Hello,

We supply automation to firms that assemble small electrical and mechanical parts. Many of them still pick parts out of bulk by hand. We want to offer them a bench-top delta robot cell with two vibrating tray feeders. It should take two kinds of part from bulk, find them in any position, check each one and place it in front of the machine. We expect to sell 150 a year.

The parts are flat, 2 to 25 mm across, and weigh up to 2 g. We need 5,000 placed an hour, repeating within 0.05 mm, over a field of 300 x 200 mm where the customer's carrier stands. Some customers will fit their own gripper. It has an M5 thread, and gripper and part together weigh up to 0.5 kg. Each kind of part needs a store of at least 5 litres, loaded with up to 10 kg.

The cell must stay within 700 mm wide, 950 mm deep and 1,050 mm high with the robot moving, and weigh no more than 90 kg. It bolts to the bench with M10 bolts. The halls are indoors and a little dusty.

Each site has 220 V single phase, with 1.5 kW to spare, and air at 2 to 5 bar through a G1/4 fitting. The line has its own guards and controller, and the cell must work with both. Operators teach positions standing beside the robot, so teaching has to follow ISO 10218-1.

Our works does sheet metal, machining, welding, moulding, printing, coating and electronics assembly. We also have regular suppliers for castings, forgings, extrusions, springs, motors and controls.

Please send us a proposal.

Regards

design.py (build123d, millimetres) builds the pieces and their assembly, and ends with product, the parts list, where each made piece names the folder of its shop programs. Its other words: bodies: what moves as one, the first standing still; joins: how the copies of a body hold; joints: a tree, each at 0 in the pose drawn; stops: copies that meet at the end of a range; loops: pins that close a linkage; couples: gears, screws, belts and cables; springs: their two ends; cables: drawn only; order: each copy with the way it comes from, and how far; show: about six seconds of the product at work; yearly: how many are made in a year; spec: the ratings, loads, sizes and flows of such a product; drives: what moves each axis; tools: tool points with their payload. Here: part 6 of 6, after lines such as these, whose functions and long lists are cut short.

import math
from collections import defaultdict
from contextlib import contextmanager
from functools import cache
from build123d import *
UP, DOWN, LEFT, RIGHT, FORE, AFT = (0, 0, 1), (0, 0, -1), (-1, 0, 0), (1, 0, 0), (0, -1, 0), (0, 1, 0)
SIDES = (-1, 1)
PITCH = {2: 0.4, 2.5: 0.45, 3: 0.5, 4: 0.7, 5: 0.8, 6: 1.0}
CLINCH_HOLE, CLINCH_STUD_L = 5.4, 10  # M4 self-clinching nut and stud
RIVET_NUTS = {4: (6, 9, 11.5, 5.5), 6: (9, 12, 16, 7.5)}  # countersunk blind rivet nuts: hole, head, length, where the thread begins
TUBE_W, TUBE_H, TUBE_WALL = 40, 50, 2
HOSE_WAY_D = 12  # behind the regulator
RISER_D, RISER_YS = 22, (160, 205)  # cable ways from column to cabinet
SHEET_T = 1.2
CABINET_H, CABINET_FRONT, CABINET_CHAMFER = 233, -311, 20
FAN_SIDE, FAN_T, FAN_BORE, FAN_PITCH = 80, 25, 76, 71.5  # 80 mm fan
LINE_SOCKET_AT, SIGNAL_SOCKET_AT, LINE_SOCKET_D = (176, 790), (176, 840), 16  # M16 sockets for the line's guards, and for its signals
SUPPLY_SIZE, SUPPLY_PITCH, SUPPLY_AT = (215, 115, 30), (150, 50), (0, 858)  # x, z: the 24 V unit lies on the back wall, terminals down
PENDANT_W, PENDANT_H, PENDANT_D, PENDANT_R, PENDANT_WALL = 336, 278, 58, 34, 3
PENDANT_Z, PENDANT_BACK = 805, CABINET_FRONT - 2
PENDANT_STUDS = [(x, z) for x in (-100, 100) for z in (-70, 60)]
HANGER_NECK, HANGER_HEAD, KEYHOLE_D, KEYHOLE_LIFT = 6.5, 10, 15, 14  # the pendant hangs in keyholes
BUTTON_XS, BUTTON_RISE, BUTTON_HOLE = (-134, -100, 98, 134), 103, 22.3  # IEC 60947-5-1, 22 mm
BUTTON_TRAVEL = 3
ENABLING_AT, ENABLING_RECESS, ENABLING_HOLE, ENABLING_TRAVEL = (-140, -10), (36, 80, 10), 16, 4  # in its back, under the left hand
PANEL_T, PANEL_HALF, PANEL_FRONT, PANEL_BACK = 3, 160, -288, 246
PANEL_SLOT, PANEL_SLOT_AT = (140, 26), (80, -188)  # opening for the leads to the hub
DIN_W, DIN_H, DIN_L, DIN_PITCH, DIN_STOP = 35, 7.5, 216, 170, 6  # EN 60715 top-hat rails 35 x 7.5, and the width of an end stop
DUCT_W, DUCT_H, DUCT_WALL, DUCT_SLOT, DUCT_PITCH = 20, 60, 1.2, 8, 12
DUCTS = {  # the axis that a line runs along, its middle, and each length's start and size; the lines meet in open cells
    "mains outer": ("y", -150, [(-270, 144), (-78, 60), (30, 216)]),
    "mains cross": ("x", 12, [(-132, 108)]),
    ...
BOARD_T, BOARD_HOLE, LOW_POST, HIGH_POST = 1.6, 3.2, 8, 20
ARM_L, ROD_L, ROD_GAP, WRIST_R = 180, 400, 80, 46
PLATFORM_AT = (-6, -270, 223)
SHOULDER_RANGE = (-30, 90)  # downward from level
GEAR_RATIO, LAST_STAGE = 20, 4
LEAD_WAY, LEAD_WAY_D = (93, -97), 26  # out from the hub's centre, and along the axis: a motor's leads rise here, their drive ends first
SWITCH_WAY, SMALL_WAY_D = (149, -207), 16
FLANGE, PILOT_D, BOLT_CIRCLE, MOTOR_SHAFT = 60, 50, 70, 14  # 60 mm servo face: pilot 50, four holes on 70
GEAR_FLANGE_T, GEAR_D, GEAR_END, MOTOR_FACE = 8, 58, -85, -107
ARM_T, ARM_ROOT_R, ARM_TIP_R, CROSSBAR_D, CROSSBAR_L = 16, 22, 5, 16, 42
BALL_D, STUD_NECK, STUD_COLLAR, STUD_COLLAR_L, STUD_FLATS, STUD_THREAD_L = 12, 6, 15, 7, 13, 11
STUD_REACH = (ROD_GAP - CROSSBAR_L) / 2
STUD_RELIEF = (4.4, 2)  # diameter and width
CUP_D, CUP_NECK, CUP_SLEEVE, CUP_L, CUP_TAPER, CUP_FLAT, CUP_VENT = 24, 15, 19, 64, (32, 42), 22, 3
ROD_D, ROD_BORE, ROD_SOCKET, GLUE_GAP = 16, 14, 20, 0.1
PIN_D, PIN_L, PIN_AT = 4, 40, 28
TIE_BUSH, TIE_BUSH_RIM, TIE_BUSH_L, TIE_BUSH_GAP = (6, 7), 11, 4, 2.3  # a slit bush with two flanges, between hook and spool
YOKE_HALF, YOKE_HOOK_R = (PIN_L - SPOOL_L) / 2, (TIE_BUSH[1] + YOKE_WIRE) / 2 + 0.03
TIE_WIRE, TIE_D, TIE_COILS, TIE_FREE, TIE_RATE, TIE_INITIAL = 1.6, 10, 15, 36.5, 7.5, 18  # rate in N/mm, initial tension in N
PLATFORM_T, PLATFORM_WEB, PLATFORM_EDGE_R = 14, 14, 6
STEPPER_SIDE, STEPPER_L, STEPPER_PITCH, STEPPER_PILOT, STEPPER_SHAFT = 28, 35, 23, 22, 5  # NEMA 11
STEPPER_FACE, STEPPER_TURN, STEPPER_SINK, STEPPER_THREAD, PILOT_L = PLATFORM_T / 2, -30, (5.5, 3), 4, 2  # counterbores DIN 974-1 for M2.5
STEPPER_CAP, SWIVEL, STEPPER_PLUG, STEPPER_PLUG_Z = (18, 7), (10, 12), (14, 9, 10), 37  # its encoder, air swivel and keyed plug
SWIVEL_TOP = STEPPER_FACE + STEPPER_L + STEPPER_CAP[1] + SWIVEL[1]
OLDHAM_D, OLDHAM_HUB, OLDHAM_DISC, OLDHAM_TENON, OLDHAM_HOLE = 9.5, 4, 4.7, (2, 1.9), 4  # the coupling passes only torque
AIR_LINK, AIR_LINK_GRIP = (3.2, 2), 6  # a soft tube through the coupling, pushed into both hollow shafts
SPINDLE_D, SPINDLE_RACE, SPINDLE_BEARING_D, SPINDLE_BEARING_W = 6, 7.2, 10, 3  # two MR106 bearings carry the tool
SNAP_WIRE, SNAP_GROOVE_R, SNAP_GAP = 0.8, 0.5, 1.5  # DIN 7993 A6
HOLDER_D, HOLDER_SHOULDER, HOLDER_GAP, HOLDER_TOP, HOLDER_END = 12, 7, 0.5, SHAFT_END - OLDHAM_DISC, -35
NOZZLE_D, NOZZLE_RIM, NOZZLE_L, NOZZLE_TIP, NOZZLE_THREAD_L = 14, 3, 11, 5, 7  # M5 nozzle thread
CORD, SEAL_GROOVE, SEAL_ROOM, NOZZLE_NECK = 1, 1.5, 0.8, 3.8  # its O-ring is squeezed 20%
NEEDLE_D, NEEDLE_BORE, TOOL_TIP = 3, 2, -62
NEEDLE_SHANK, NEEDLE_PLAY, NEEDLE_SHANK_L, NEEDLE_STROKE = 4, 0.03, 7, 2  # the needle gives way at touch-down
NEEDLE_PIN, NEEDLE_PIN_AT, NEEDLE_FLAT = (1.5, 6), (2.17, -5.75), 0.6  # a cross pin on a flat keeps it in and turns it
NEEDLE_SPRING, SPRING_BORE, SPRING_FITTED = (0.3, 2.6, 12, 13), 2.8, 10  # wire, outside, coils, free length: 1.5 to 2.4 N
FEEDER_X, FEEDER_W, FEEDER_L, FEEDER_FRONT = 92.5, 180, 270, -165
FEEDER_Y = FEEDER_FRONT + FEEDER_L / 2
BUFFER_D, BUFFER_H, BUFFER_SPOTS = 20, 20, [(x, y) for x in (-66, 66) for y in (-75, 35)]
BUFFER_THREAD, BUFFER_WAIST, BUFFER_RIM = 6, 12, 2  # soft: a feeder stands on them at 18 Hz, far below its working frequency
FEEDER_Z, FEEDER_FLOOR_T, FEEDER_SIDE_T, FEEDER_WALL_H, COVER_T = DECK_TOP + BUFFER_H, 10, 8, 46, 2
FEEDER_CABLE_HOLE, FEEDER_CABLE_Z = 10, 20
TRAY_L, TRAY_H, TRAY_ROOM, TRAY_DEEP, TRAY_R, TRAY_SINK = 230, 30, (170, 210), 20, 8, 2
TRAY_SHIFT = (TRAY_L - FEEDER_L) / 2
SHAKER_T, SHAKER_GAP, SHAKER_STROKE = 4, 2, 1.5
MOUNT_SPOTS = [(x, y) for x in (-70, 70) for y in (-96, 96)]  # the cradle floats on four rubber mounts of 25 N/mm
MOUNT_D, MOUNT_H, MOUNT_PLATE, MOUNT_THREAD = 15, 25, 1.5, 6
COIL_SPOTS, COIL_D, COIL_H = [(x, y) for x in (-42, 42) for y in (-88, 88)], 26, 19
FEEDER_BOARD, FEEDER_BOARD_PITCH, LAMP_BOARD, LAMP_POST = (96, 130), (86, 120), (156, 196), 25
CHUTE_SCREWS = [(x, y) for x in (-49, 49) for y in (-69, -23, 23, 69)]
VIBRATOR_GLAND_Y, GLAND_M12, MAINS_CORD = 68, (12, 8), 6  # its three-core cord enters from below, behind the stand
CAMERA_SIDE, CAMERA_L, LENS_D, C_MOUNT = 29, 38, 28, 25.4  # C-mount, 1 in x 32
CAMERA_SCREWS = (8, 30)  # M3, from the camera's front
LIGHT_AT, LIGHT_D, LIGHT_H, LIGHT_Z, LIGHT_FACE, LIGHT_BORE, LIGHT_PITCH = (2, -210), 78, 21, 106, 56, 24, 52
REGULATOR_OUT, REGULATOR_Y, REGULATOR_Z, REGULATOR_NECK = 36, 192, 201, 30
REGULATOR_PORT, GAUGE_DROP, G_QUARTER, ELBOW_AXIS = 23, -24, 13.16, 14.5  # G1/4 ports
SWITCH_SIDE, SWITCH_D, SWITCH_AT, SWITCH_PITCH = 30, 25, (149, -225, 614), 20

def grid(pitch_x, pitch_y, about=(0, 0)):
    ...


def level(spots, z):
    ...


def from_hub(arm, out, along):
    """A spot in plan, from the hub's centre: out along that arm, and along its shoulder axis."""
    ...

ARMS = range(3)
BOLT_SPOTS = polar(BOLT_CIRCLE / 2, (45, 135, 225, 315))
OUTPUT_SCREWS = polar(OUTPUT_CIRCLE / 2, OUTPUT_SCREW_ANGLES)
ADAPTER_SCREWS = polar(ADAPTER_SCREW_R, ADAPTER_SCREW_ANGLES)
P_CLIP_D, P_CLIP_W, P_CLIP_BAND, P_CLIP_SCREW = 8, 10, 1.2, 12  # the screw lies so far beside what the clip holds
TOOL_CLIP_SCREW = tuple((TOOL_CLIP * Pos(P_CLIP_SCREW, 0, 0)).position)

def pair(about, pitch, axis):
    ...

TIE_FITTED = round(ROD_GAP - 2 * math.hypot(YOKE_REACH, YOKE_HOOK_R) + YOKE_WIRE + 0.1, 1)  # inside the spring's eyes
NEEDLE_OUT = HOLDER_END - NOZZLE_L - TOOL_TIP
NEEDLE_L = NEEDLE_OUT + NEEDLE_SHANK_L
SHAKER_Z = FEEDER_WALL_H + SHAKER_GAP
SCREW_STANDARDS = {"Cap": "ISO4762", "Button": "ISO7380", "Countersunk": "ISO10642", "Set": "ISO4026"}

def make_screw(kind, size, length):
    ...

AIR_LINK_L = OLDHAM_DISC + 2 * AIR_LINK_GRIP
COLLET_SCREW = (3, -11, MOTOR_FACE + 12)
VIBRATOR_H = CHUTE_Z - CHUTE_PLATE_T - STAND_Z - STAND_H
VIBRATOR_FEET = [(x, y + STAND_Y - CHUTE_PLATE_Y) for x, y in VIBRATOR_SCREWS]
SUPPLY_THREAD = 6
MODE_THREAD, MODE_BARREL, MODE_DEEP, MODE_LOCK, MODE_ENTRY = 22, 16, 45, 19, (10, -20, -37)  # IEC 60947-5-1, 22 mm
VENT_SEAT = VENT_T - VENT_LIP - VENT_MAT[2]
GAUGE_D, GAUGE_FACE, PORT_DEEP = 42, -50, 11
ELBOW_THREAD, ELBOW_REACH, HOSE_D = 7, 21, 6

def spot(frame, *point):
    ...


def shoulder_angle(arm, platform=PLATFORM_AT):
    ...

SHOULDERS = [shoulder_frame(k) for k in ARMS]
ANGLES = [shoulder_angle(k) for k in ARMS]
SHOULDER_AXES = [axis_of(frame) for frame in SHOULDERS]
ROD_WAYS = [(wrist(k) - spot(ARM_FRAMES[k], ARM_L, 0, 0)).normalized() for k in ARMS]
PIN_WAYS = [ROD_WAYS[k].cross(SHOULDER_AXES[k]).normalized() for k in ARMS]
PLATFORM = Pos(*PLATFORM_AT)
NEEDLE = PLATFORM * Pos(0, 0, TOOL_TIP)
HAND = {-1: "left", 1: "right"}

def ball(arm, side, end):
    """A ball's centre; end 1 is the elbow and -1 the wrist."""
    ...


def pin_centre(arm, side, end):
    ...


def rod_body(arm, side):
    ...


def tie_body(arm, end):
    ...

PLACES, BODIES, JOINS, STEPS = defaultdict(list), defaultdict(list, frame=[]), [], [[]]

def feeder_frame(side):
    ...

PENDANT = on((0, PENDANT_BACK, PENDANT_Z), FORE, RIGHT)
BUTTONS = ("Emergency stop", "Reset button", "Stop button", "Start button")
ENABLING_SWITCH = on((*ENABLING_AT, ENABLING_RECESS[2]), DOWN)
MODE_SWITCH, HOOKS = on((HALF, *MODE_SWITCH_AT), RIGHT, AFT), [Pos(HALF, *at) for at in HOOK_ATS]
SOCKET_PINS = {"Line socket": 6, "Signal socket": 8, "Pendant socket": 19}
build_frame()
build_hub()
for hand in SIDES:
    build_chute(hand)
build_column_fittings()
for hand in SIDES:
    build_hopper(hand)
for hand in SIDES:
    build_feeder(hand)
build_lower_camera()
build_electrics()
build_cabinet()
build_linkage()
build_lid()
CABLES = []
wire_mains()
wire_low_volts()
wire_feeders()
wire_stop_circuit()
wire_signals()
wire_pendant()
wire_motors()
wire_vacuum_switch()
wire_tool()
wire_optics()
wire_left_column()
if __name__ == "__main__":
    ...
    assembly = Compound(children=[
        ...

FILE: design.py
        *[place * make_screw("Countersunk", 6, 25) for place in PLACES["Countersunk screw M6x25"]],  # Countersunk screw M6x25
        *[place * make_screw("Set", 2, 2) for place in PLACES["Set screw M2x2"]],  # Set screw M2x2
    ])

# ---------------------------------------------------------------- the product

STEEL, SHEET_STEEL, STAINLESS = "mild steel S235", "steel DC01", "stainless steel 304"
ALUMINIUM, SHEET_ALUMINIUM, ACETAL = "aluminium 6061-T6", "aluminium 5052-H32", "acetal (POM)"
WHITE, BLACK, GUNMETAL, CHARCOAL = "#e9e7e4 paint", "#1b1b1d anodised aluminium", "#4a4a4c anodised aluminium", "#38393b anodised aluminium"
MADE = {
    (STEEL, WHITE): ("Base deck", "Base side rail", "Base end rail", "Base cross rail", "Ledge rim", "Foot tab", "Left column", "Right column", "Left top rail",
        "Right top rail",
                     "Back top rail", "Hub rail", "Crossbeam", "Corner cap", "Upper gusset", "Lower gusset", "Hopper hanger", "Lifting eye"),
    (SHEET_STEEL, WHITE): ("Cabinet left", "Cabinet right", "Cabinet front", "Cabinet back", "Cabinet lid", "Keyhole cover"),
    (ALUMINIUM, WHITE): ("Hub deck",),
    (ALUMINIUM, BLACK): ("Motor plate", "Platform", "Nozzle", "Camera foot"),
    (ALUMINIUM, GUNMETAL): ("Hub plate", "Cup", "Shaker frame", "Shaker cradle"),
    (ALUMINIUM, CHARCOAL): ("Feeder floor", "Feeder side"),
    ("aluminium 7075-T6", "#262626 anodised aluminium"): ("Upper arm",),
    (SHEET_ALUMINIUM, CHARCOAL): ("Feeder front", "Feeder back"),
    (SHEET_ALUMINIUM, "aluminium"): ("Mounting plate",),
    (STAINLESS, "#50628f polished stainless steel"): ("Hopper front", "Hopper back", "Hopper inner wall", "Hopper left wall", "Hopper right wall"),
    (STAINLESS, "stainless steel"): ("Chute", "Chute end", "Chute gate", "Chute divider", "Chute plate", "Chute stand", "Feeder shelf",
        "Camera bracket", "Light post", "Light foot", "Mirror carrier", "Regulator bracket", "Switch bracket", "Hopper ear", "Cable hook", "Socket plate",
        "Needle spring"),
    ("stainless steel 303", "stainless steel"): ("Spool", "Nozzle holder", "Quill", "Needle"),
    ("stainless steel 420", "stainless steel"): ("Ball stud",),
    ("stainless spring steel 301", "stainless steel"): ("Yoke",),
    (ACETAL, "#f1f1f1 plastic"): ("Liner", "Tray"),
    ("FR4", "#1d6b35 plastic"): ("Output board", "Feeder board"),
    ("FR4", "white plastic"): ("Lamp board",),
}


def threads(points, way, size, length, male=False, pitch=None):
    return [{"male": male, "d": size, "pitch": pitch or PITCH[size], "from": list(p), "to": list(Vector(p) + Vector(way) * length)} for p in points]


def bought(name, material, finish, grams, *thread_lists):
    return {"bought": name, "material": material, "finish": finish, "grams": grams, **({"threads": sum(thread_lists, [])} if thread_lists else {})}


SERVO = "AC servo motor 60 mm, 220 V 400 W, 1.27 N m, 3000 rpm, with 24 V brake and 17 bit multi-turn encoder"
GEARBOX = "planetary gearbox 60 mm, two stages, 20:1, 20 N m, flange output, 1.5 arcmin, IP65"
STEPPER = "hollow-shaft stepper motor 28 x 35, 24 V 1 A, 0.07 N m, with keyed plug, air swivel and 1000 line encoder with index"
SPINDLE_BEARING = f"miniature ball bearing MR106 ZZ, {SPINDLE_D} x {SPINDLE_BEARING_D} x {SPINDLE_BEARING_W}"
KEY_SWITCH = "key selector for automatic and teach, 22 mm, with a clip-on contact block of 1 NO + 1 NC"
VOICE_COIL = "voice coil actuator 26 mm without bearings, 24 V 0.5 A, 8 N peak, 4 N steady, stroke 3 mm"
RUBBER_MOUNT = f"rubber buffer mount {MOUNT_D} x {MOUNT_H} M4, two tapped holes, 25 N/mm"
TEACH_PENDANT = "teach pendant 24 V 8 W, 10.4 in touch screen, with 2 NC emergency stop, two-channel three-position enabling switch and three push buttons"
KEYPAD_UNIT = "two-channel vibratory feeder controller 220 V 1.5 A"
AIR_UNIT = "filter regulator G1/4, 0.05 to 0.85 MPa, with dial"
LAMP, VACUUM_SWITCH = "LED ring light 78 mm, red, 24 V 4 W", "digital vacuum switch 24 V, 0 to -100 kPa"
FILTER, VENT_FILTER = "mains filter 250 V 10 A", "air filter 85 x 85 with brass inserts and a washable open-cell mat"
ORIGIN, DARK = [(0, 0, 0)], "#1a1a1a plastic"
BOUGHT = {
    "Servo housing": bought(SERVO, "aluminium", "#202224 paint", 340),
    "Servo cap": bought(SERVO, "aluminium", "#2e2e2e paint", 110),
    "Servo stator": bought(SERVO, "electrical steel and copper", "copper", 450),
    "Servo rotor": bought(SERVO, "steel", "steel", 330),
    "Servo front bearing": bought(SERVO, "bearing steel", "steel", 45),
    "Servo back bearing": bought(SERVO, "bearing steel", "steel", 32),
    "Servo brake": bought(SERVO, "steel", "zinc steel", 220),
    "Servo encoder": bought(SERVO, "FR4", "#1d6b35 plastic", 25),
    "Gearbox case": bought(GEARBOX, "alloy steel", "stainless steel", 520, threads(level(ADAPTER_SCREWS, GEAR_END), UP, 3, 8)),
    "Gearbox adapter": bought("motor adapter of the 60 mm gearbox, for pilot 50 and four M5 on 70", "aluminium", "#2c2c2e anodised aluminium", 140,
        threads(level(BOLT_SPOTS, MOTOR_FACE), UP, 5, GEAR_END - MOTOR_FACE)),
    "Gearbox seal": bought(GEARBOX, "rubber NBR", "black rubber", 1),
    "Gearbox bearing": bought(GEARBOX, "bearing steel", "steel", 22),
    "Gearbox carrier": bought(GEARBOX, "alloy steel", "steel", 300, threads(level(OUTPUT_SCREWS, -ARM_T / 2), DOWN, 4, 10)),
    "Gearbox first stage": bought(GEARBOX, "alloy steel", "steel", 95),
    "Gearbox sun": bought(GEARBOX, "alloy steel", "steel", 80, threads([(-0.5, *COLLET_SCREW[1:])], LEFT, 4, 11)),
    "Nozzle motor": bought(STEPPER, "steel", "#161616 paint", 112,
        threads(level(grid(STEPPER_PITCH, STEPPER_PITCH), STEPPER_FACE), UP, 2.5, STEPPER_THREAD)),
    "Nozzle motor shaft": bought(STEPPER, "steel", "steel", 30),
    "Spindle outer ring": bought(SPINDLE_BEARING, "bearing steel", "steel", 0.5),
    "Spindle inner ring": bought(SPINDLE_BEARING, "bearing steel", "steel", 0.25),
    "Snap ring": {**bought(f"round wire snap ring DIN 7993 A6, on a shaft 6, wire {SNAP_WIRE}", "spring steel", "blackened steel", 0.07), "flexible": True},
    "Wave washer": {**bought("wave spring washer for 10 mm bearings, 9.8 x 8 x 0.2, three waves, free height 1, 20 N at 0.6", "spring steel",
        "blackened steel", 0.04), "flexible": True},
    "Coupling hub": bought(f"Oldham coupling hub {OLDHAM_D}, bore {STEPPER_SHAFT}, set screw type, 0.2 N m", "aluminium", "aluminium", 0.6,
        threads([(0, OLDHAM_D / 2, OLDHAM_HUB / 2)], FORE, 2, (OLDHAM_D - STEPPER_SHAFT) / 2)),
    "Coupling disc": bought(f"Oldham coupling disc {OLDHAM_D} with through hole, free of backlash, 0.2 N m", ACETAL, DARK, 0.3),
    "Air link": {**bought(f"soft air tube {AIR_LINK[0]} x {AIR_LINK[1]}, {AIR_LINK_L:g} long", "TPU", "clear", 0.1), "flexible": True},
    "P-clip": {**bought(f"nylon P-clip {P_CLIP_D} mm, {P_CLIP_W} wide, M4, black", "PA6", DARK, 0.75), "flexible": True},
    "Needle pin": bought(f"slotted spring pin ISO 8752 {NEEDLE_PIN[0]} x {NEEDLE_PIN[1]}", "stainless spring steel", "stainless steel", 0.05),
    "Carbon rod": bought(f"carbon fibre tube {ROD_D} x {ROD_BORE} x {ROD_L - 2 * (CUP_L - ROD_SOCKET)}", "carbon fibre", "#0e0e0e plastic", 23),
    "Tie spring": bought(f"extension spring of music wire {TIE_WIRE} x {TIE_D}, {TIE_COILS} coils, two eyes, {TIE_RATE} N/mm, initial tension {TIE_INITIAL} N, "
        f"free length {TIE_FREE}, fitted {TIE_FITTED}", "spring steel", "zinc steel", 7),
    "Tie bush": {**bought(f"slit double-flange plain bearing {TIE_BUSH[0]} x {TIE_BUSH[1]} x {TIE_BUSH_L}, self-lubricating", ACETAL, "#b4b4b0 plastic", 0.1),
        "flexible": True},
    "Tie pin": {"bought": f"ISO2338 {PIN_D}x{PIN_L}"},
    "Dowel 5x20": {"bought": "ISO2338 5x20"},
    "Diamond pin": bought("diamond locating pin 5 x 20, shank m6, head g6", "hardened steel", "steel", 2.5),
    "Voice coil": bought(VOICE_COIL, "steel", "zinc steel", 55, threads(ORIGIN, UP, 4, 8)),
    "Voice coil mover": bought(VOICE_COIL, "aluminium and copper", "copper", 20, threads([(0, 0, MOUNT_H)], DOWN, 4, MOUNT_H - COIL_H - SHAKER_STROKE)),
    "Mount plate": bought(RUBBER_MOUNT, "steel", "zinc steel", 2.6, threads(ORIGIN, UP, 4, MOUNT_THREAD)),
    "Mount rubber": {**bought(RUBBER_MOUNT, "rubber", "black rubber", 4), "flexible": True},
    "Rubber buffer": bought("waisted rubber buffer mount 20 x 20 M6, two tapped holes, 40 Shore A, 12 N/mm", "rubber on steel plates", "black rubber", 15,
        threads(ORIGIN, UP, 6, BUFFER_THREAD), threads([(0, 0, BUFFER_H)], DOWN, 6, BUFFER_THREAD)),
    "Chute buffer": bought("cylindrical rubber buffer mount 20 x 20 M6, two tapped holes, 55 Shore A, 70 N/mm", "rubber on steel plates", "black rubber", 20,
        threads(ORIGIN, UP, 6, BUFFER_THREAD), threads([(0, 0, BUFFER_H)], DOWN, 6, BUFFER_THREAD)),
    "Thumb knob": bought("thumb knob 20, M4 x 8", "pa6 on steel", DARK, 7, threads(ORIGIN, DOWN, 4, 8, True)),
    **{f"{name} standoff": bought(f"hexagon standoff M3 x {height}, male and female", "brass", "nickel", grams, threads(ORIGIN, DOWN, 3, 6, True),
        threads([(0, 0, height)], DOWN, 3, 6)) for name, height, grams in (("Short", LOW_POST, 1.5), ("Long", HIGH_POST, 4.5), ("Lamp", LAMP_POST, 5.5))},
    "Chute vibrator": bought("electromagnetic linear feeder drive 220 V 25 W, class I, with earth terminal", "steel and aluminium", "stainless steel", 1700,
        threads(level(CHUTE_SCREWS, VIBRATOR_H), DOWN, 5, 8), threads(level(VIBRATOR_FEET, 0), UP, 5, 10),
        threads([(0, VIBRATOR_GLAND_Y, 0)], UP, GLAND_M12[0], GLAND_M12[1] + 4, pitch=1.5)),
    "Cable gland": bought(f"nylon cable gland M12 x 1.5 without locknut, for a round cord of {MAINS_CORD}", "PA6", DARK, 4,
        threads(ORIGIN, DOWN, *GLAND_M12, True, 1.5)),
    "Upper camera": bought("GigE camera 12 MP, 1/1.7 in, C-mount, power over its network cable, 3 W", "aluminium", "#1c1e20 paint", 80,
        threads(ORIGIN, UP, C_MOUNT, 6, pitch=0.794), threads([(CAMERA_SIDE / 2, 0, z) for z in CAMERA_SCREWS], LEFT, 3, 5)),
    "Lower camera": bought("GigE camera 1.3 MP, 1/2 in, C-mount, power over its network cable, 2 W", "aluminium", "#1c1e20 paint", 70,
        threads(ORIGIN, UP, C_MOUNT, 6, pitch=0.794), threads([(CAMERA_SIDE / 2, 0, z) for z in CAMERA_SCREWS], LEFT, 3, 5)),
    # the lenses take in 400 x 300 on the trays, and 36 across over the ring light
    "Upper lens": bought("machine vision lens 8 mm, C-mount", "aluminium and glass", "#151618 paint", 110, threads(ORIGIN, UP, C_MOUNT, 4, True, 0.794)),
    "Lower lens": bought("machine vision lens 16 mm, C-mount", "aluminium and glass", "#151618 paint", 70, threads(ORIGIN, UP, C_MOUNT, 4, True, 0.794)),
    "Ring light": bought(LAMP, "aluminium", CHARCOAL, 130, threads(level(pair((0, 0), LIGHT_PITCH, "x"), 0), UP, 3, 6)),
    "Ring light diffuser": bought(LAMP, "acrylic", "#f01010 plastic", 15),
    "Mirror": bought("front-surface mirror 54 x 36 x 2", "glass", "chrome", 10),
    "Keypad case": bought(KEYPAD_UNIT, "aluminium", "#eb9d26 paint", 330),
    "Keypad face": bought(KEYPAD_UNIT, "PC", "#98989c plastic", 5),
    "Keypad display": bought(KEYPAD_UNIT, "PC", "#d81010 plastic", 2),
    "Keypad button": bought(KEYPAD_UNIT, "PC", "#c4e022 plastic", 2),
    "Keypad terminals": bought(KEYPAD_UNIT, "PA6 V0", DARK, 15),
    "Keypad post": bought(KEYPAD_UNIT, "brass", "nickel", 1),
    "Regulator body": bought(AIR_UNIT, "aluminium", "#141414 paint", 190, threads(ORIGIN, UP, REGULATOR_NECK, 11, True, 1.5),
                             *[threads([(0, s * REGULATOR_PORT, GAUGE_DROP)], (0, -s, 0), G_QUARTER, PORT_DEEP, pitch=1.337) for s in SIDES]),
    "Push-in elbow": bought("push-in elbow G1/4, 6 mm tube, swivelling, 10 bar", "brass and PBT", DARK, 21,
        threads(ORIGIN, DOWN, G_QUARTER, ELBOW_THREAD, True, 1.337)),
    "Regulator bowl": bought(AIR_UNIT, "PC", "clear", 18),
    "Regulator filter": bought(AIR_UNIT, "brass", "nickel", 25),
    "Gauge dial": bought(AIR_UNIT, "PC", "#e4e4e4 plastic", 3),
    "Regulator nut": bought("regulator ring nut M30 x 1.5", "acetal", "#ee1c1c plastic", 5, threads(ORIGIN, UP, REGULATOR_NECK, 8, pitch=1.5)),
    "Vacuum switch": bought(VACUUM_SWITCH, "PBT", "#d8d6d2 plastic", 40, threads([(s * SWITCH_PITCH / 2, -8, 0) for s in SIDES], UP, 3, 5)),
    "Vacuum switch display": bought(VACUUM_SWITCH, "PC", "#e02030 plastic", 2),
    "Servo drive": bought("servo drive 220 V 400 W, 2.8 A, 8.4 A peak, EtherCAT, with 24 V logic supply, brake output, stop input, safe torque off "
        "and safely limited speed", "aluminium and PC-ABS V0", "#303236 plastic", 850),
    "Computer": bought("fanless vision and motion computer 24 V 35 W, with isolated inputs and outputs", "aluminium", "aluminium", 950),
    "Power supply": bought("mains power unit 220 V to 24 V 350 W, 14.6 A", "aluminium", "aluminium", 760,
        threads(level(grid(*SUPPLY_PITCH), 0), UP, 4, SUPPLY_THREAD)),
    "Mains filter": bought(FILTER, "steel", "zinc steel", 170),
    "Filter terminals": bought(FILTER, "PA6 V0", DARK, 3),
    "Vacuum ejector": bought("vacuum ejector with filter, check valve, self-holding suction valve and release valve 24 V 1 W", "aluminium", "#c8c8c4 plastic",
        160),
    "DIN rail": bought(f"top-hat rail 35 x 7.5 x {DIN_L}", "steel", "zinc steel", 65),
    "End stop": bought(f"snap-on end stop for top-hat rail, {DIN_STOP} wide", "PA6 V0", "#8c9094 plastic", 5),
    **{f"Duct {length}": bought(f"self-adhesive slotted wiring duct {DUCT_W} x {DUCT_H} with lid, {length} long", "PVC", "#8c9094 plastic",
        round(0.16 * length)) for _, _, lengths in DUCTS.values() for _, length in lengths},
    "Circuit breaker": bought("circuit breaker 2 poles C10, 250 V 10 A", "PA6 V0", "#e6e6e0 plastic", 210),
    "Contactor": bought("contactor, three poles and a mirror contact, 250 V 12 A, coil 24 V 3 W", "PA6 V0", "#55585c plastic", 300),
    "Safety relay": bought("configurable safety relay 24 V 3 W, two-channel inputs for stop, guards, mode and enabling, instant and 0.3 s delayed outputs, "
        "feedback loop and manual reset", "PA6 V0", "#f0c818 plastic", 280),
    "Mode switch head": bought(KEY_SWITCH, "PA6", DARK, 12, threads([(0, 0, -SHEET_T)], DOWN, MODE_THREAD, MODE_BARREL - SHEET_T, True, 1.5)),
    "Mode switch nut": bought(KEY_SWITCH, "PA6", "#8c9094 plastic", 2.5, threads([(0, 0, -SHEET_T)], DOWN, MODE_THREAD, 5, pitch=1.5)),
    "Mode switch contacts": bought(KEY_SWITCH, "PA6", "#8c9094 plastic", 31),
    "Mode key": bought(KEY_SWITCH, "zinc", "chrome", 24),
    "Mains block": bought("bridged rail terminals, 6 ways, 2.5 mm2, 250 V 24 A", "PA6 V0", "#8c9094 plastic", 30),
    "Terminal row": bought("rail terminals 24 V, bridged feed 2.5 mm2 24 A, 8 outlets, each with its own fuse of 1 to 4 A", "PA6 V0", "#8c9094 plastic", 90),
    "Feeder terminals": bought("rail terminals 24 V, bridged feed 2.5 mm2, 3 outlets with a fuse of 2 or 4 A each, 2 plain ways", "PA6 V0",
        "#8c9094 plastic", 55),
    "Return block": bought("bridged rail terminals for 0 V, 18 ways, 2.5 mm2, 24 A", "PA6 V0", "#2c58a8 plastic", 75),
    "Earth block": bought("protective earth rail terminals, 12 ways, 2.5 mm2", "PA6 V0 on copper", "#9cc41c plastic", 90),
    "Fan": bought("cabinet fan 80 x 25, 24 V 2.4 W", "PBT", DARK, 74),
    "Vent cover": bought(VENT_FILTER, "ABS", "#303030 plastic", 14, threads(level(grid(FAN_PITCH, FAN_PITCH), 0), UP, 3, VENT_SEAT)),
    "Vent mat": bought(VENT_FILTER, "foam", "#303030 foam", 1),
    "Mains inlet": bought("mains inlet C14 with two-pole switch and fuse, 250 V 10 A", "PA6 V0", DARK, 30),
    **{name: bought(f"round panel socket M16, {pins} pins, 24 V 3 A", "zinc", "nickel", 14, threads(ORIGIN, DOWN, LINE_SOCKET_D, 12, True, 1),
        threads([(0, 0, 2)] * (name == "Pendant socket"), UP, LINE_SOCKET_D, 6, True, 0.75)) for name, pins in SOCKET_PINS.items()},
    "Pendant plug": bought("angled round plug M16, 19 pins, 24 V 3 A, with coupling nut and cord grip", "zinc", "nickel", 38,
        threads([(0, 0, 3)], UP, LINE_SOCKET_D, 5, pitch=0.75)),
    "Network coupler": bought("snap-in RJ45 panel coupler", "PA6 V0", DARK, 5),
    "USB coupler": bought("snap-in USB A panel coupler", "PA6 V0", DARK, 3),
    "Socket nut": bought("panel nut M16 x 1", "brass", "nickel", 3, threads(ORIGIN, UP, LINE_SOCKET_D, 3, pitch=1)),
    "Earth terminal": bought("ring terminal M4, 1.5 mm2", "copper", "tin", 1),
    "Toothed washer M4": bought("toothed lock washer DIN 6798 A M4", "spring steel", "zinc steel", 0.1),
    "Toothed washer M6": bought("toothed lock washer DIN 6798 A M6", "spring steel", "zinc steel", 0.3),
    **{f"Rivet nut M{size}": bought(f"blind rivet nut M{size} x {length}, countersunk head, knurled, grip 1.5 to 3.5", "steel", "zinc steel", grams,
        threads([(0, 0, -plain)], DOWN, size, length - plain))
       for (size, (_, _, length, plain)), grams in zip(RIVET_NUTS.items(), (1.3, 4))},
    "Keyhole stud": bought("keyhole stud M5 x 8, double-cone head 10", "steel", "zinc steel", 3, threads(ORIGIN, DOWN, 5, 8, True)),
    "Nozzle seal": {"bought": f"ORING {NOZZLE_NECK}x{CORD}", "material": "rubber NBR"},
    "Upper slot grommet": bought("oblong grommet 54 x 20, wall 2", "silicone rubber", "white rubber", 1.3),
    "Lower slot grommet": bought("oblong grommet 40 x 18, wall 2", "silicone rubber", "white rubber", 1),
    "Plate grommet": bought(f"edge grommet for a slot {PANEL_SLOT[0]} x {PANEL_SLOT[1]}, wall {PANEL_T}", "silicone rubber", "white rubber", 3.5),
    "Cable clip": bought("self-adhesive tie mount 12 x 12, with its tie", "PA6", DARK, 0.3),
    "Cable tie": bought("nylon tie wrap 2.5 x 100, 80 N", "PA6", DARK, 0.3),
    "Cord grip": bought(f"snap-in strain relief bush {FEEDER_CABLE_HOLE}, round cord 5", "PA6 V0", DARK, 0.4),
    "Large cable bush": bought(f"snap-in cable bush {LEAD_WAY_D}", "PA6 V0", DARK, 1.2),
    "Long cable bush": bought(f"snap-in cable sleeve {RISER_D}, grip {TUBE_H}", "PA6 V0", DARK, 5),
    "Medium cable bush": bought(f"snap-in cable bush {SMALL_WAY_D}", "PA6 V0", DARK, 0.8),
    "Small cable bush": bought(f"snap-in cable bush {HOSE_WAY_D}", "PA6 V0", DARK, 0.3),
    "Clinch nut": {"bought": "CLINCH M4"},
    "Hardened clinch nut": {"bought": "CLINCH M4", "material": "hardened stainless steel A286", "finish": "stainless steel"},  # for sheet up to 90 HRB
    "Clinch stud": {"bought": f"STUD M4x{CLINCH_STUD_L}"},
    "Nut M3": {"bought": "ISO4032 M3"},
    "Nut M4": {"bought": "ISO4032 M4"},
    "Pendant back": bought(TEACH_PENDANT, "ABS", "#3c3c3c plastic", 420, threads(level(PENDANT_STUDS, PENDANT_BACK - CABINET_FRONT), UP, 5, 10)),
    "Pendant front": bought(TEACH_PENDANT, "ABS", "#3c3c3c plastic", 400),
    "Pendant strap": bought(TEACH_PENDANT, "TPE", DARK, 22),
    "Touch panel": bought(TEACH_PENDANT, "ABS", "#101010 plastic", 900),
    "Screen gasket": bought(TEACH_PENDANT, "foam", "black foam", 1),
    "Screen glass": bought(TEACH_PENDANT, "glass", "#a3aab8 plastic", 130),
    "Pendant gland": bought(TEACH_PENDANT, "PA6", "#0c0c0c plastic", 10),
    "Pendant sleeve": bought(TEACH_PENDANT, "PVC", "#f01818 plastic", 7),
    "Button body": bought(TEACH_PENDANT, "zinc", "chrome", 45),
    "Emergency stop": bought(TEACH_PENDANT, "PA6", "#f01c14 plastic", 14),
    "Reset button": bought(TEACH_PENDANT, "PC", "#e4e010 plastic", 2),
    "Stop button": bought(TEACH_PENDANT, "PC", "#5c2028 plastic", 2),
    "Start button": bought(TEACH_PENDANT, "PC", "#10e818 plastic", 2),
    "Enabling switch": bought(TEACH_PENDANT, "PA6", DARK, 16),
    "Enabling button": bought(TEACH_PENDANT, "PA6", "#e4e010 plastic", 2),
}
SCREWS = {name: {"bought": f"{SCREW_STANDARDS[name.split()[0]]} {name.split()[-1]}"} for name in PLACES if " screw M" in name}
for name in ("Countersunk screw M4x8", "Button screw M3x8", "Button screw M4x6", "Cap screw M4x10", "Cap screw M4x12", "Cap screw M4x20", "Cap screw M5x10"):
    SCREWS[name]["finish"] = "zinc steel"
PIECES = {name: {"folder": name.lower().replace(" ", "_"), "material": material, "finish": finish} for (material, finish), names in MADE.items()
    for name in names}
PIECES["Ball stud"]["threads"] = threads([(0, 0, STUD_REACH + STUD_RELIEF[1])], UP, 6, STUD_THREAD_L - STUD_RELIEF[1], True)
PIECES["Upper arm"]["threads"] = [t for s in SIDES for t in threads([(ARM_L, 0, s * CROSSBAR_L / 2)], (0, 0, -s), 6, STUD_THREAD_L + 2)]
PIECES["Platform"]["threads"] = [t for k in ARMS for s in SIDES
    for t in threads([(*from_hub(k, WRIST_R, s * CROSSBAR_L / 2), 0)], (*from_hub(k, 0, -s), 0), 6, STUD_THREAD_L + 2)]
PIECES["Platform"]["threads"] += threads([TOOL_CLIP_SCREW], DOWN, 4, PLATFORM_T)
PIECES["Nozzle holder"]["threads"] = threads([(0, 0, HOLDER_END + SEAL_GROOVE)], UP, 5, NOZZLE_THREAD_L)
PIECES["Nozzle"]["threads"] = threads([(0, 0, SEAL_GROOVE)], UP, 5, NOZZLE_THREAD_L - SEAL_GROOVE, True)


def joint(name, kind, base, moves, at, axis, **more):
    return {"name": name, "type": kind, "on": base, "moves": moves, "at": list(at), "axis": list(axis), **more}


# Each ball joint swings 48 degrees to either side. The controller keeps the tool over the trays, 5 from their walls and 8 from the chutes' lips, and over
# the 300 x 200 placing area, which is laid round the ring light and ends 139 ahead of the base. These take 47 degrees, and shoulder angles of -30 to 85;
# with a full payload it slows down in the far corners. Each shoulder is listed with its whole range, whatever the others do
JOINTS, LOOPS, COUPLES, DRIVES, STOPS, SPRINGS = [], [], [], [], [], []
for k in ARMS:
    n, centre, axis = k + 1, SHOULDERS[k].position, SHOULDER_AXES[k]
    JOINTS.append(joint(f"shoulder {n}", "hinge", "frame", f"arm {n}", centre, axis, range=[round(limit - ANGLES[k]) for limit in SHOULDER_RANGE]))
    for body, drive, ratio, piece, mate in ((f"first stage {n}", f"shoulder {n}", LAST_STAGE, "first stage", "carrier"),
        (f"rotor {n}", f"first stage {n}", GEAR_RATIO / LAST_STAGE, "sun", "first stage")):
        JOINTS.append(joint(body, "hinge", "frame", body, centre, axis))
        COUPLES.append({"follows": body, "drive": drive, "ratio": ratio, "between": [f"Gearbox {piece}-{n}", f"Gearbox {mate}-{n}"], "unit": True})
    # the gearbox's ratings; the motor gives 24 and 72 through it, and a pick of 0.6 s with the full payload takes 10 N m and 680 degrees a second
    DRIVES.append({"joint": f"shoulder {n}", "by": [f"Servo stator-{n}", f"Servo rotor-{n}"], "rated": 20, "peak": 60, "speed": 900, "brake": True})
    for side in SIDES:
        JOINTS.append(joint(f"{HAND[side]} elbow {n}", "ball", f"arm {n}", rod_body(k, side), ball(k, side, 1), ROD_WAYS[k]))
        if (k, side) == (0, -1):
            JOINTS.append(joint("wrist", "ball", rod_body(k, side), "platform", ball(k, side, -1), UP))
        else:
            LOOPS.append({"type": "ball", "between": [rod_body(k, side), "platform"], "at": list(ball(k, side, -1)), "axis": list(ROD_WAYS[k])})
    for end in SIDES:
        JOINTS.append(joint(tie_body(k, end), "hinge", rod_body(k, -1), tie_body(k, end), pin_centre(k, -1, end), PIN_WAYS[k]))
        LOOPS += [{"between": [tie_body(k, end), rod_body(k, 1)], "at": list(pin_centre(k, 1, end) + PIN_WAYS[k] * (s * YOKE_HALF)), "axis": list(PIN_WAYS[k])}
            for s in SIDES]
JOINTS.append(joint("nozzle", "hinge", "platform", "nozzle", PLATFORM_AT, UP, range=[-180, 180]))
# The motor holds 0.07 N m, and gives 0.055 at full speed. Turning the payload, as a 57 mm cube, by 180 degrees in 0.3 s takes 0.038;
# a payload 1 mm off centre takes 0.0175 at 35 m/s2
DRIVES.append({"joint": "nozzle", "by": ["Nozzle motor-1", "Nozzle motor shaft-1"], "rated": 0.055, "peak": 0.07, "speed": 1800, "brake": False})
JOINTS.append(joint("needle", "slide", "nozzle", "needle", spot(NEEDLE, 0, 0, NEEDLE_OUT + 1), UP, range=[0, NEEDLE_STROKE]))
STOPS += [{"joint": "needle", "at": at, "between": ["Needle-1", stop]} for at, stop in ((0, "Needle pin-1"), (NEEDLE_STROKE, "Nozzle-1"))]
SPRINGS.append({"copy": "Needle spring-1", "from": ["nozzle", list(spot(NEEDLE, 0, 0, NEEDLE_L + SPRING_FITTED))],
    "to": ["needle", list(spot(NEEDLE, 0, 0, NEEDLE_L))]})
for first, side in zip((1, 1 + len(COIL_SPOTS)), SIDES):
    body, tray, coil = f"{HAND[side]} tray", feeder_frame(side) * Pos(0, TRAY_SHIFT, 0), [f"Voice coil-{first}", f"Voice coil mover-{first}"]
    # Tray and housing swing against each other on the rubber mounts, and four coils drive that mode, near 66 Hz: the tray moves 1.2,
    # and the soft buffers pass 15 N to the deck. 100 g of parts lowers the tray by 0.03.
    JOINTS.append(joint(body, "slide", "frame", body, spot(tray, *COIL_SPOTS[0], COIL_H), UP, range=[-SHAKER_STROKE, SHAKER_STROKE]))
    DRIVES.append({"joint": body, "by": coil, "rated": 16, "peak": 32, "speed": 300, "brake": False})
    STOPS.append({"joint": body, "at": -SHAKER_STROKE, "between": coil})
    SPRINGS += [{"copy": f"Mount rubber-{first + k}", "from": ["frame", list(spot(tray, x, y, MOUNT_PLATE))],
        "to": [body, list(spot(tray, x, y, MOUNT_H - MOUNT_PLATE))]} for k, (x, y) in enumerate(MOUNT_SPOTS)]
# The pendant's studs slide up the narrow part of their keyholes, and then lift off through the wide part
JOINTS.append(joint("pendant", "slide", "frame", "pendant", PENDANT.position, UP, range=[0, KEYHOLE_LIFT - KEYHOLE_D / 2], lifts_off=True))
STOPS.append({"joint": "pendant", "at": 0, "between": ["Keyhole stud-1", "Cabinet front-1"]})
for n, (cap, x) in enumerate(zip(BUTTONS, BUTTON_XS), 1):  # their return springs and the mushroom's latch are inside the bought buttons
    JOINTS.append(joint(cap.lower(), "slide", "pendant", cap.lower(), spot(PENDANT, x, BUTTON_RISE, PENDANT_D), AFT, range=[0, BUTTON_TRAVEL]))
    STOPS += [{"joint": cap.lower(), "at": at, "between": [f"{cap}-1", f"Button body-{n}"]} for at in (0, BUTTON_TRAVEL)]

# The enabling switch is closed only at half travel: letting go and gripping hard both stop the robot
JOINTS.append(joint("enabling button", "slide", "pendant", "enabling button", (PENDANT * ENABLING_SWITCH).position, FORE, range=[0, ENABLING_TRAVEL]))
STOPS += [{"joint": "enabling button", "at": at, "between": ["Enabling button-1", "Enabling switch-1"]} for at in (0, ENABLING_TRAVEL)]
JOINTS.append(joint("mode key", "hinge", "frame", "mode key", MODE_SWITCH.position, RIGHT, range=[-90, 0]))


def go(x, y, tip, turn, seconds):
    angles = {f"shoulder {k + 1}": round(shoulder_angle(k, (x, y, tip - TOOL_TIP)) - ANGLES[k], 1) for k in ARMS}
    return {"move": {**angles, "nozzle": turn}, "seconds": seconds}


def shake(stroke):
    return {"move": {f"{HAND[side]} tray": stroke for side in SIDES}, "seconds": 0.12}


PICK_Z = FEEDER_Z + FEEDER_FLOOR_T + SHAKER_Z + SHAKER_T + TRAY_H - TRAY_DEEP + 1
PICKS, CARRY_Z, PLACE_X, PLACE_Y, PLACE_Z = {-1: (-70, -110), 1: (110, 35)}, 175, 120, -330, 135
SHOW = [{"move": {"start button": travel}, "seconds": 0.1} for travel in (BUTTON_TRAVEL, 0)] + [shake(SHAKER_STROKE), shake(-SHAKER_STROKE), shake(0)]
for side in SIDES:
    over_tray, over_place, turn = (side * FEEDER_X, FEEDER_Y + TRAY_SHIFT - 30), (-side * PLACE_X, PLACE_Y), side * 120
    SHOW += [go(*at, CARRY_Z, 0, 0.25) for at in (LIGHT_AT, over_tray, PICKS[side])]
    SHOW += [go(*PICKS[side], z, 0, 0.25) for z in (PICK_Z, CARRY_Z)]
    SHOW += [go(*over_tray, CARRY_Z, 0, 0.25), go(*LIGHT_AT, CARRY_Z, turn, 0.35), go(*over_place, CARRY_Z, turn, 0.35)]
    SHOW += [go(*over_place, PLACE_Z, turn, 0.25), go(*over_place, CARRY_Z, 0, 0.25)]
SHOW.append(go(*PLATFORM_AT[:2], PLATFORM_AT[2] + TOOL_TIP, 0, 0.3))

product = {
    "name": "Delta robot cell with two tray feeders",
    "yearly": 150,
    "pieces": {**PIECES, **BOUGHT, **SCREWS},
    "bodies": dict(BODIES),
    "joins": JOINS,
    "joints": JOINTS,
    "loops": LOOPS,
    "couples": COUPLES,
    "stops": STOPS,
    "springs": SPRINGS,
    "drives": DRIVES,
    # The payload is that of the holder's M5 thread and its two bearings: a centred suction cup or gripper with its part
    "tools": [{"on": "Nozzle holder-1", "at": list(NEEDLE.position), "payload_kg": 0.5}],
    "cables": CABLES,
    "order": STEPS[0],
    "show": SHOW,
    "spec": {
        "size": [550, 770, 950], "grams": 75000, "volts": 220, "watts": 1500,
        "mates": [["Motor plate-1", f"PCD {BOLT_CIRCLE}"], ["Nozzle holder-1", "M5"], ["Regulator body-1", "G1/4"]],
        "loads": [{"on": "Lifting eye-1", "newtons": 370, "way": list(UP)}, {"on": "Nozzle holder-1", "newtons": 5, "way": list(DOWN)}],
        "flows": [{"of": "air", "bar": 0.8, "in": list(spot(PLATFORM, 0, 0, TOOL_TIP + 1)), "out": list(spot(PLATFORM, 0, 0, SWIVEL_TOP - SWIVEL[1] + 1)),
            "bore": NEEDLE_BORE}],
    },
}
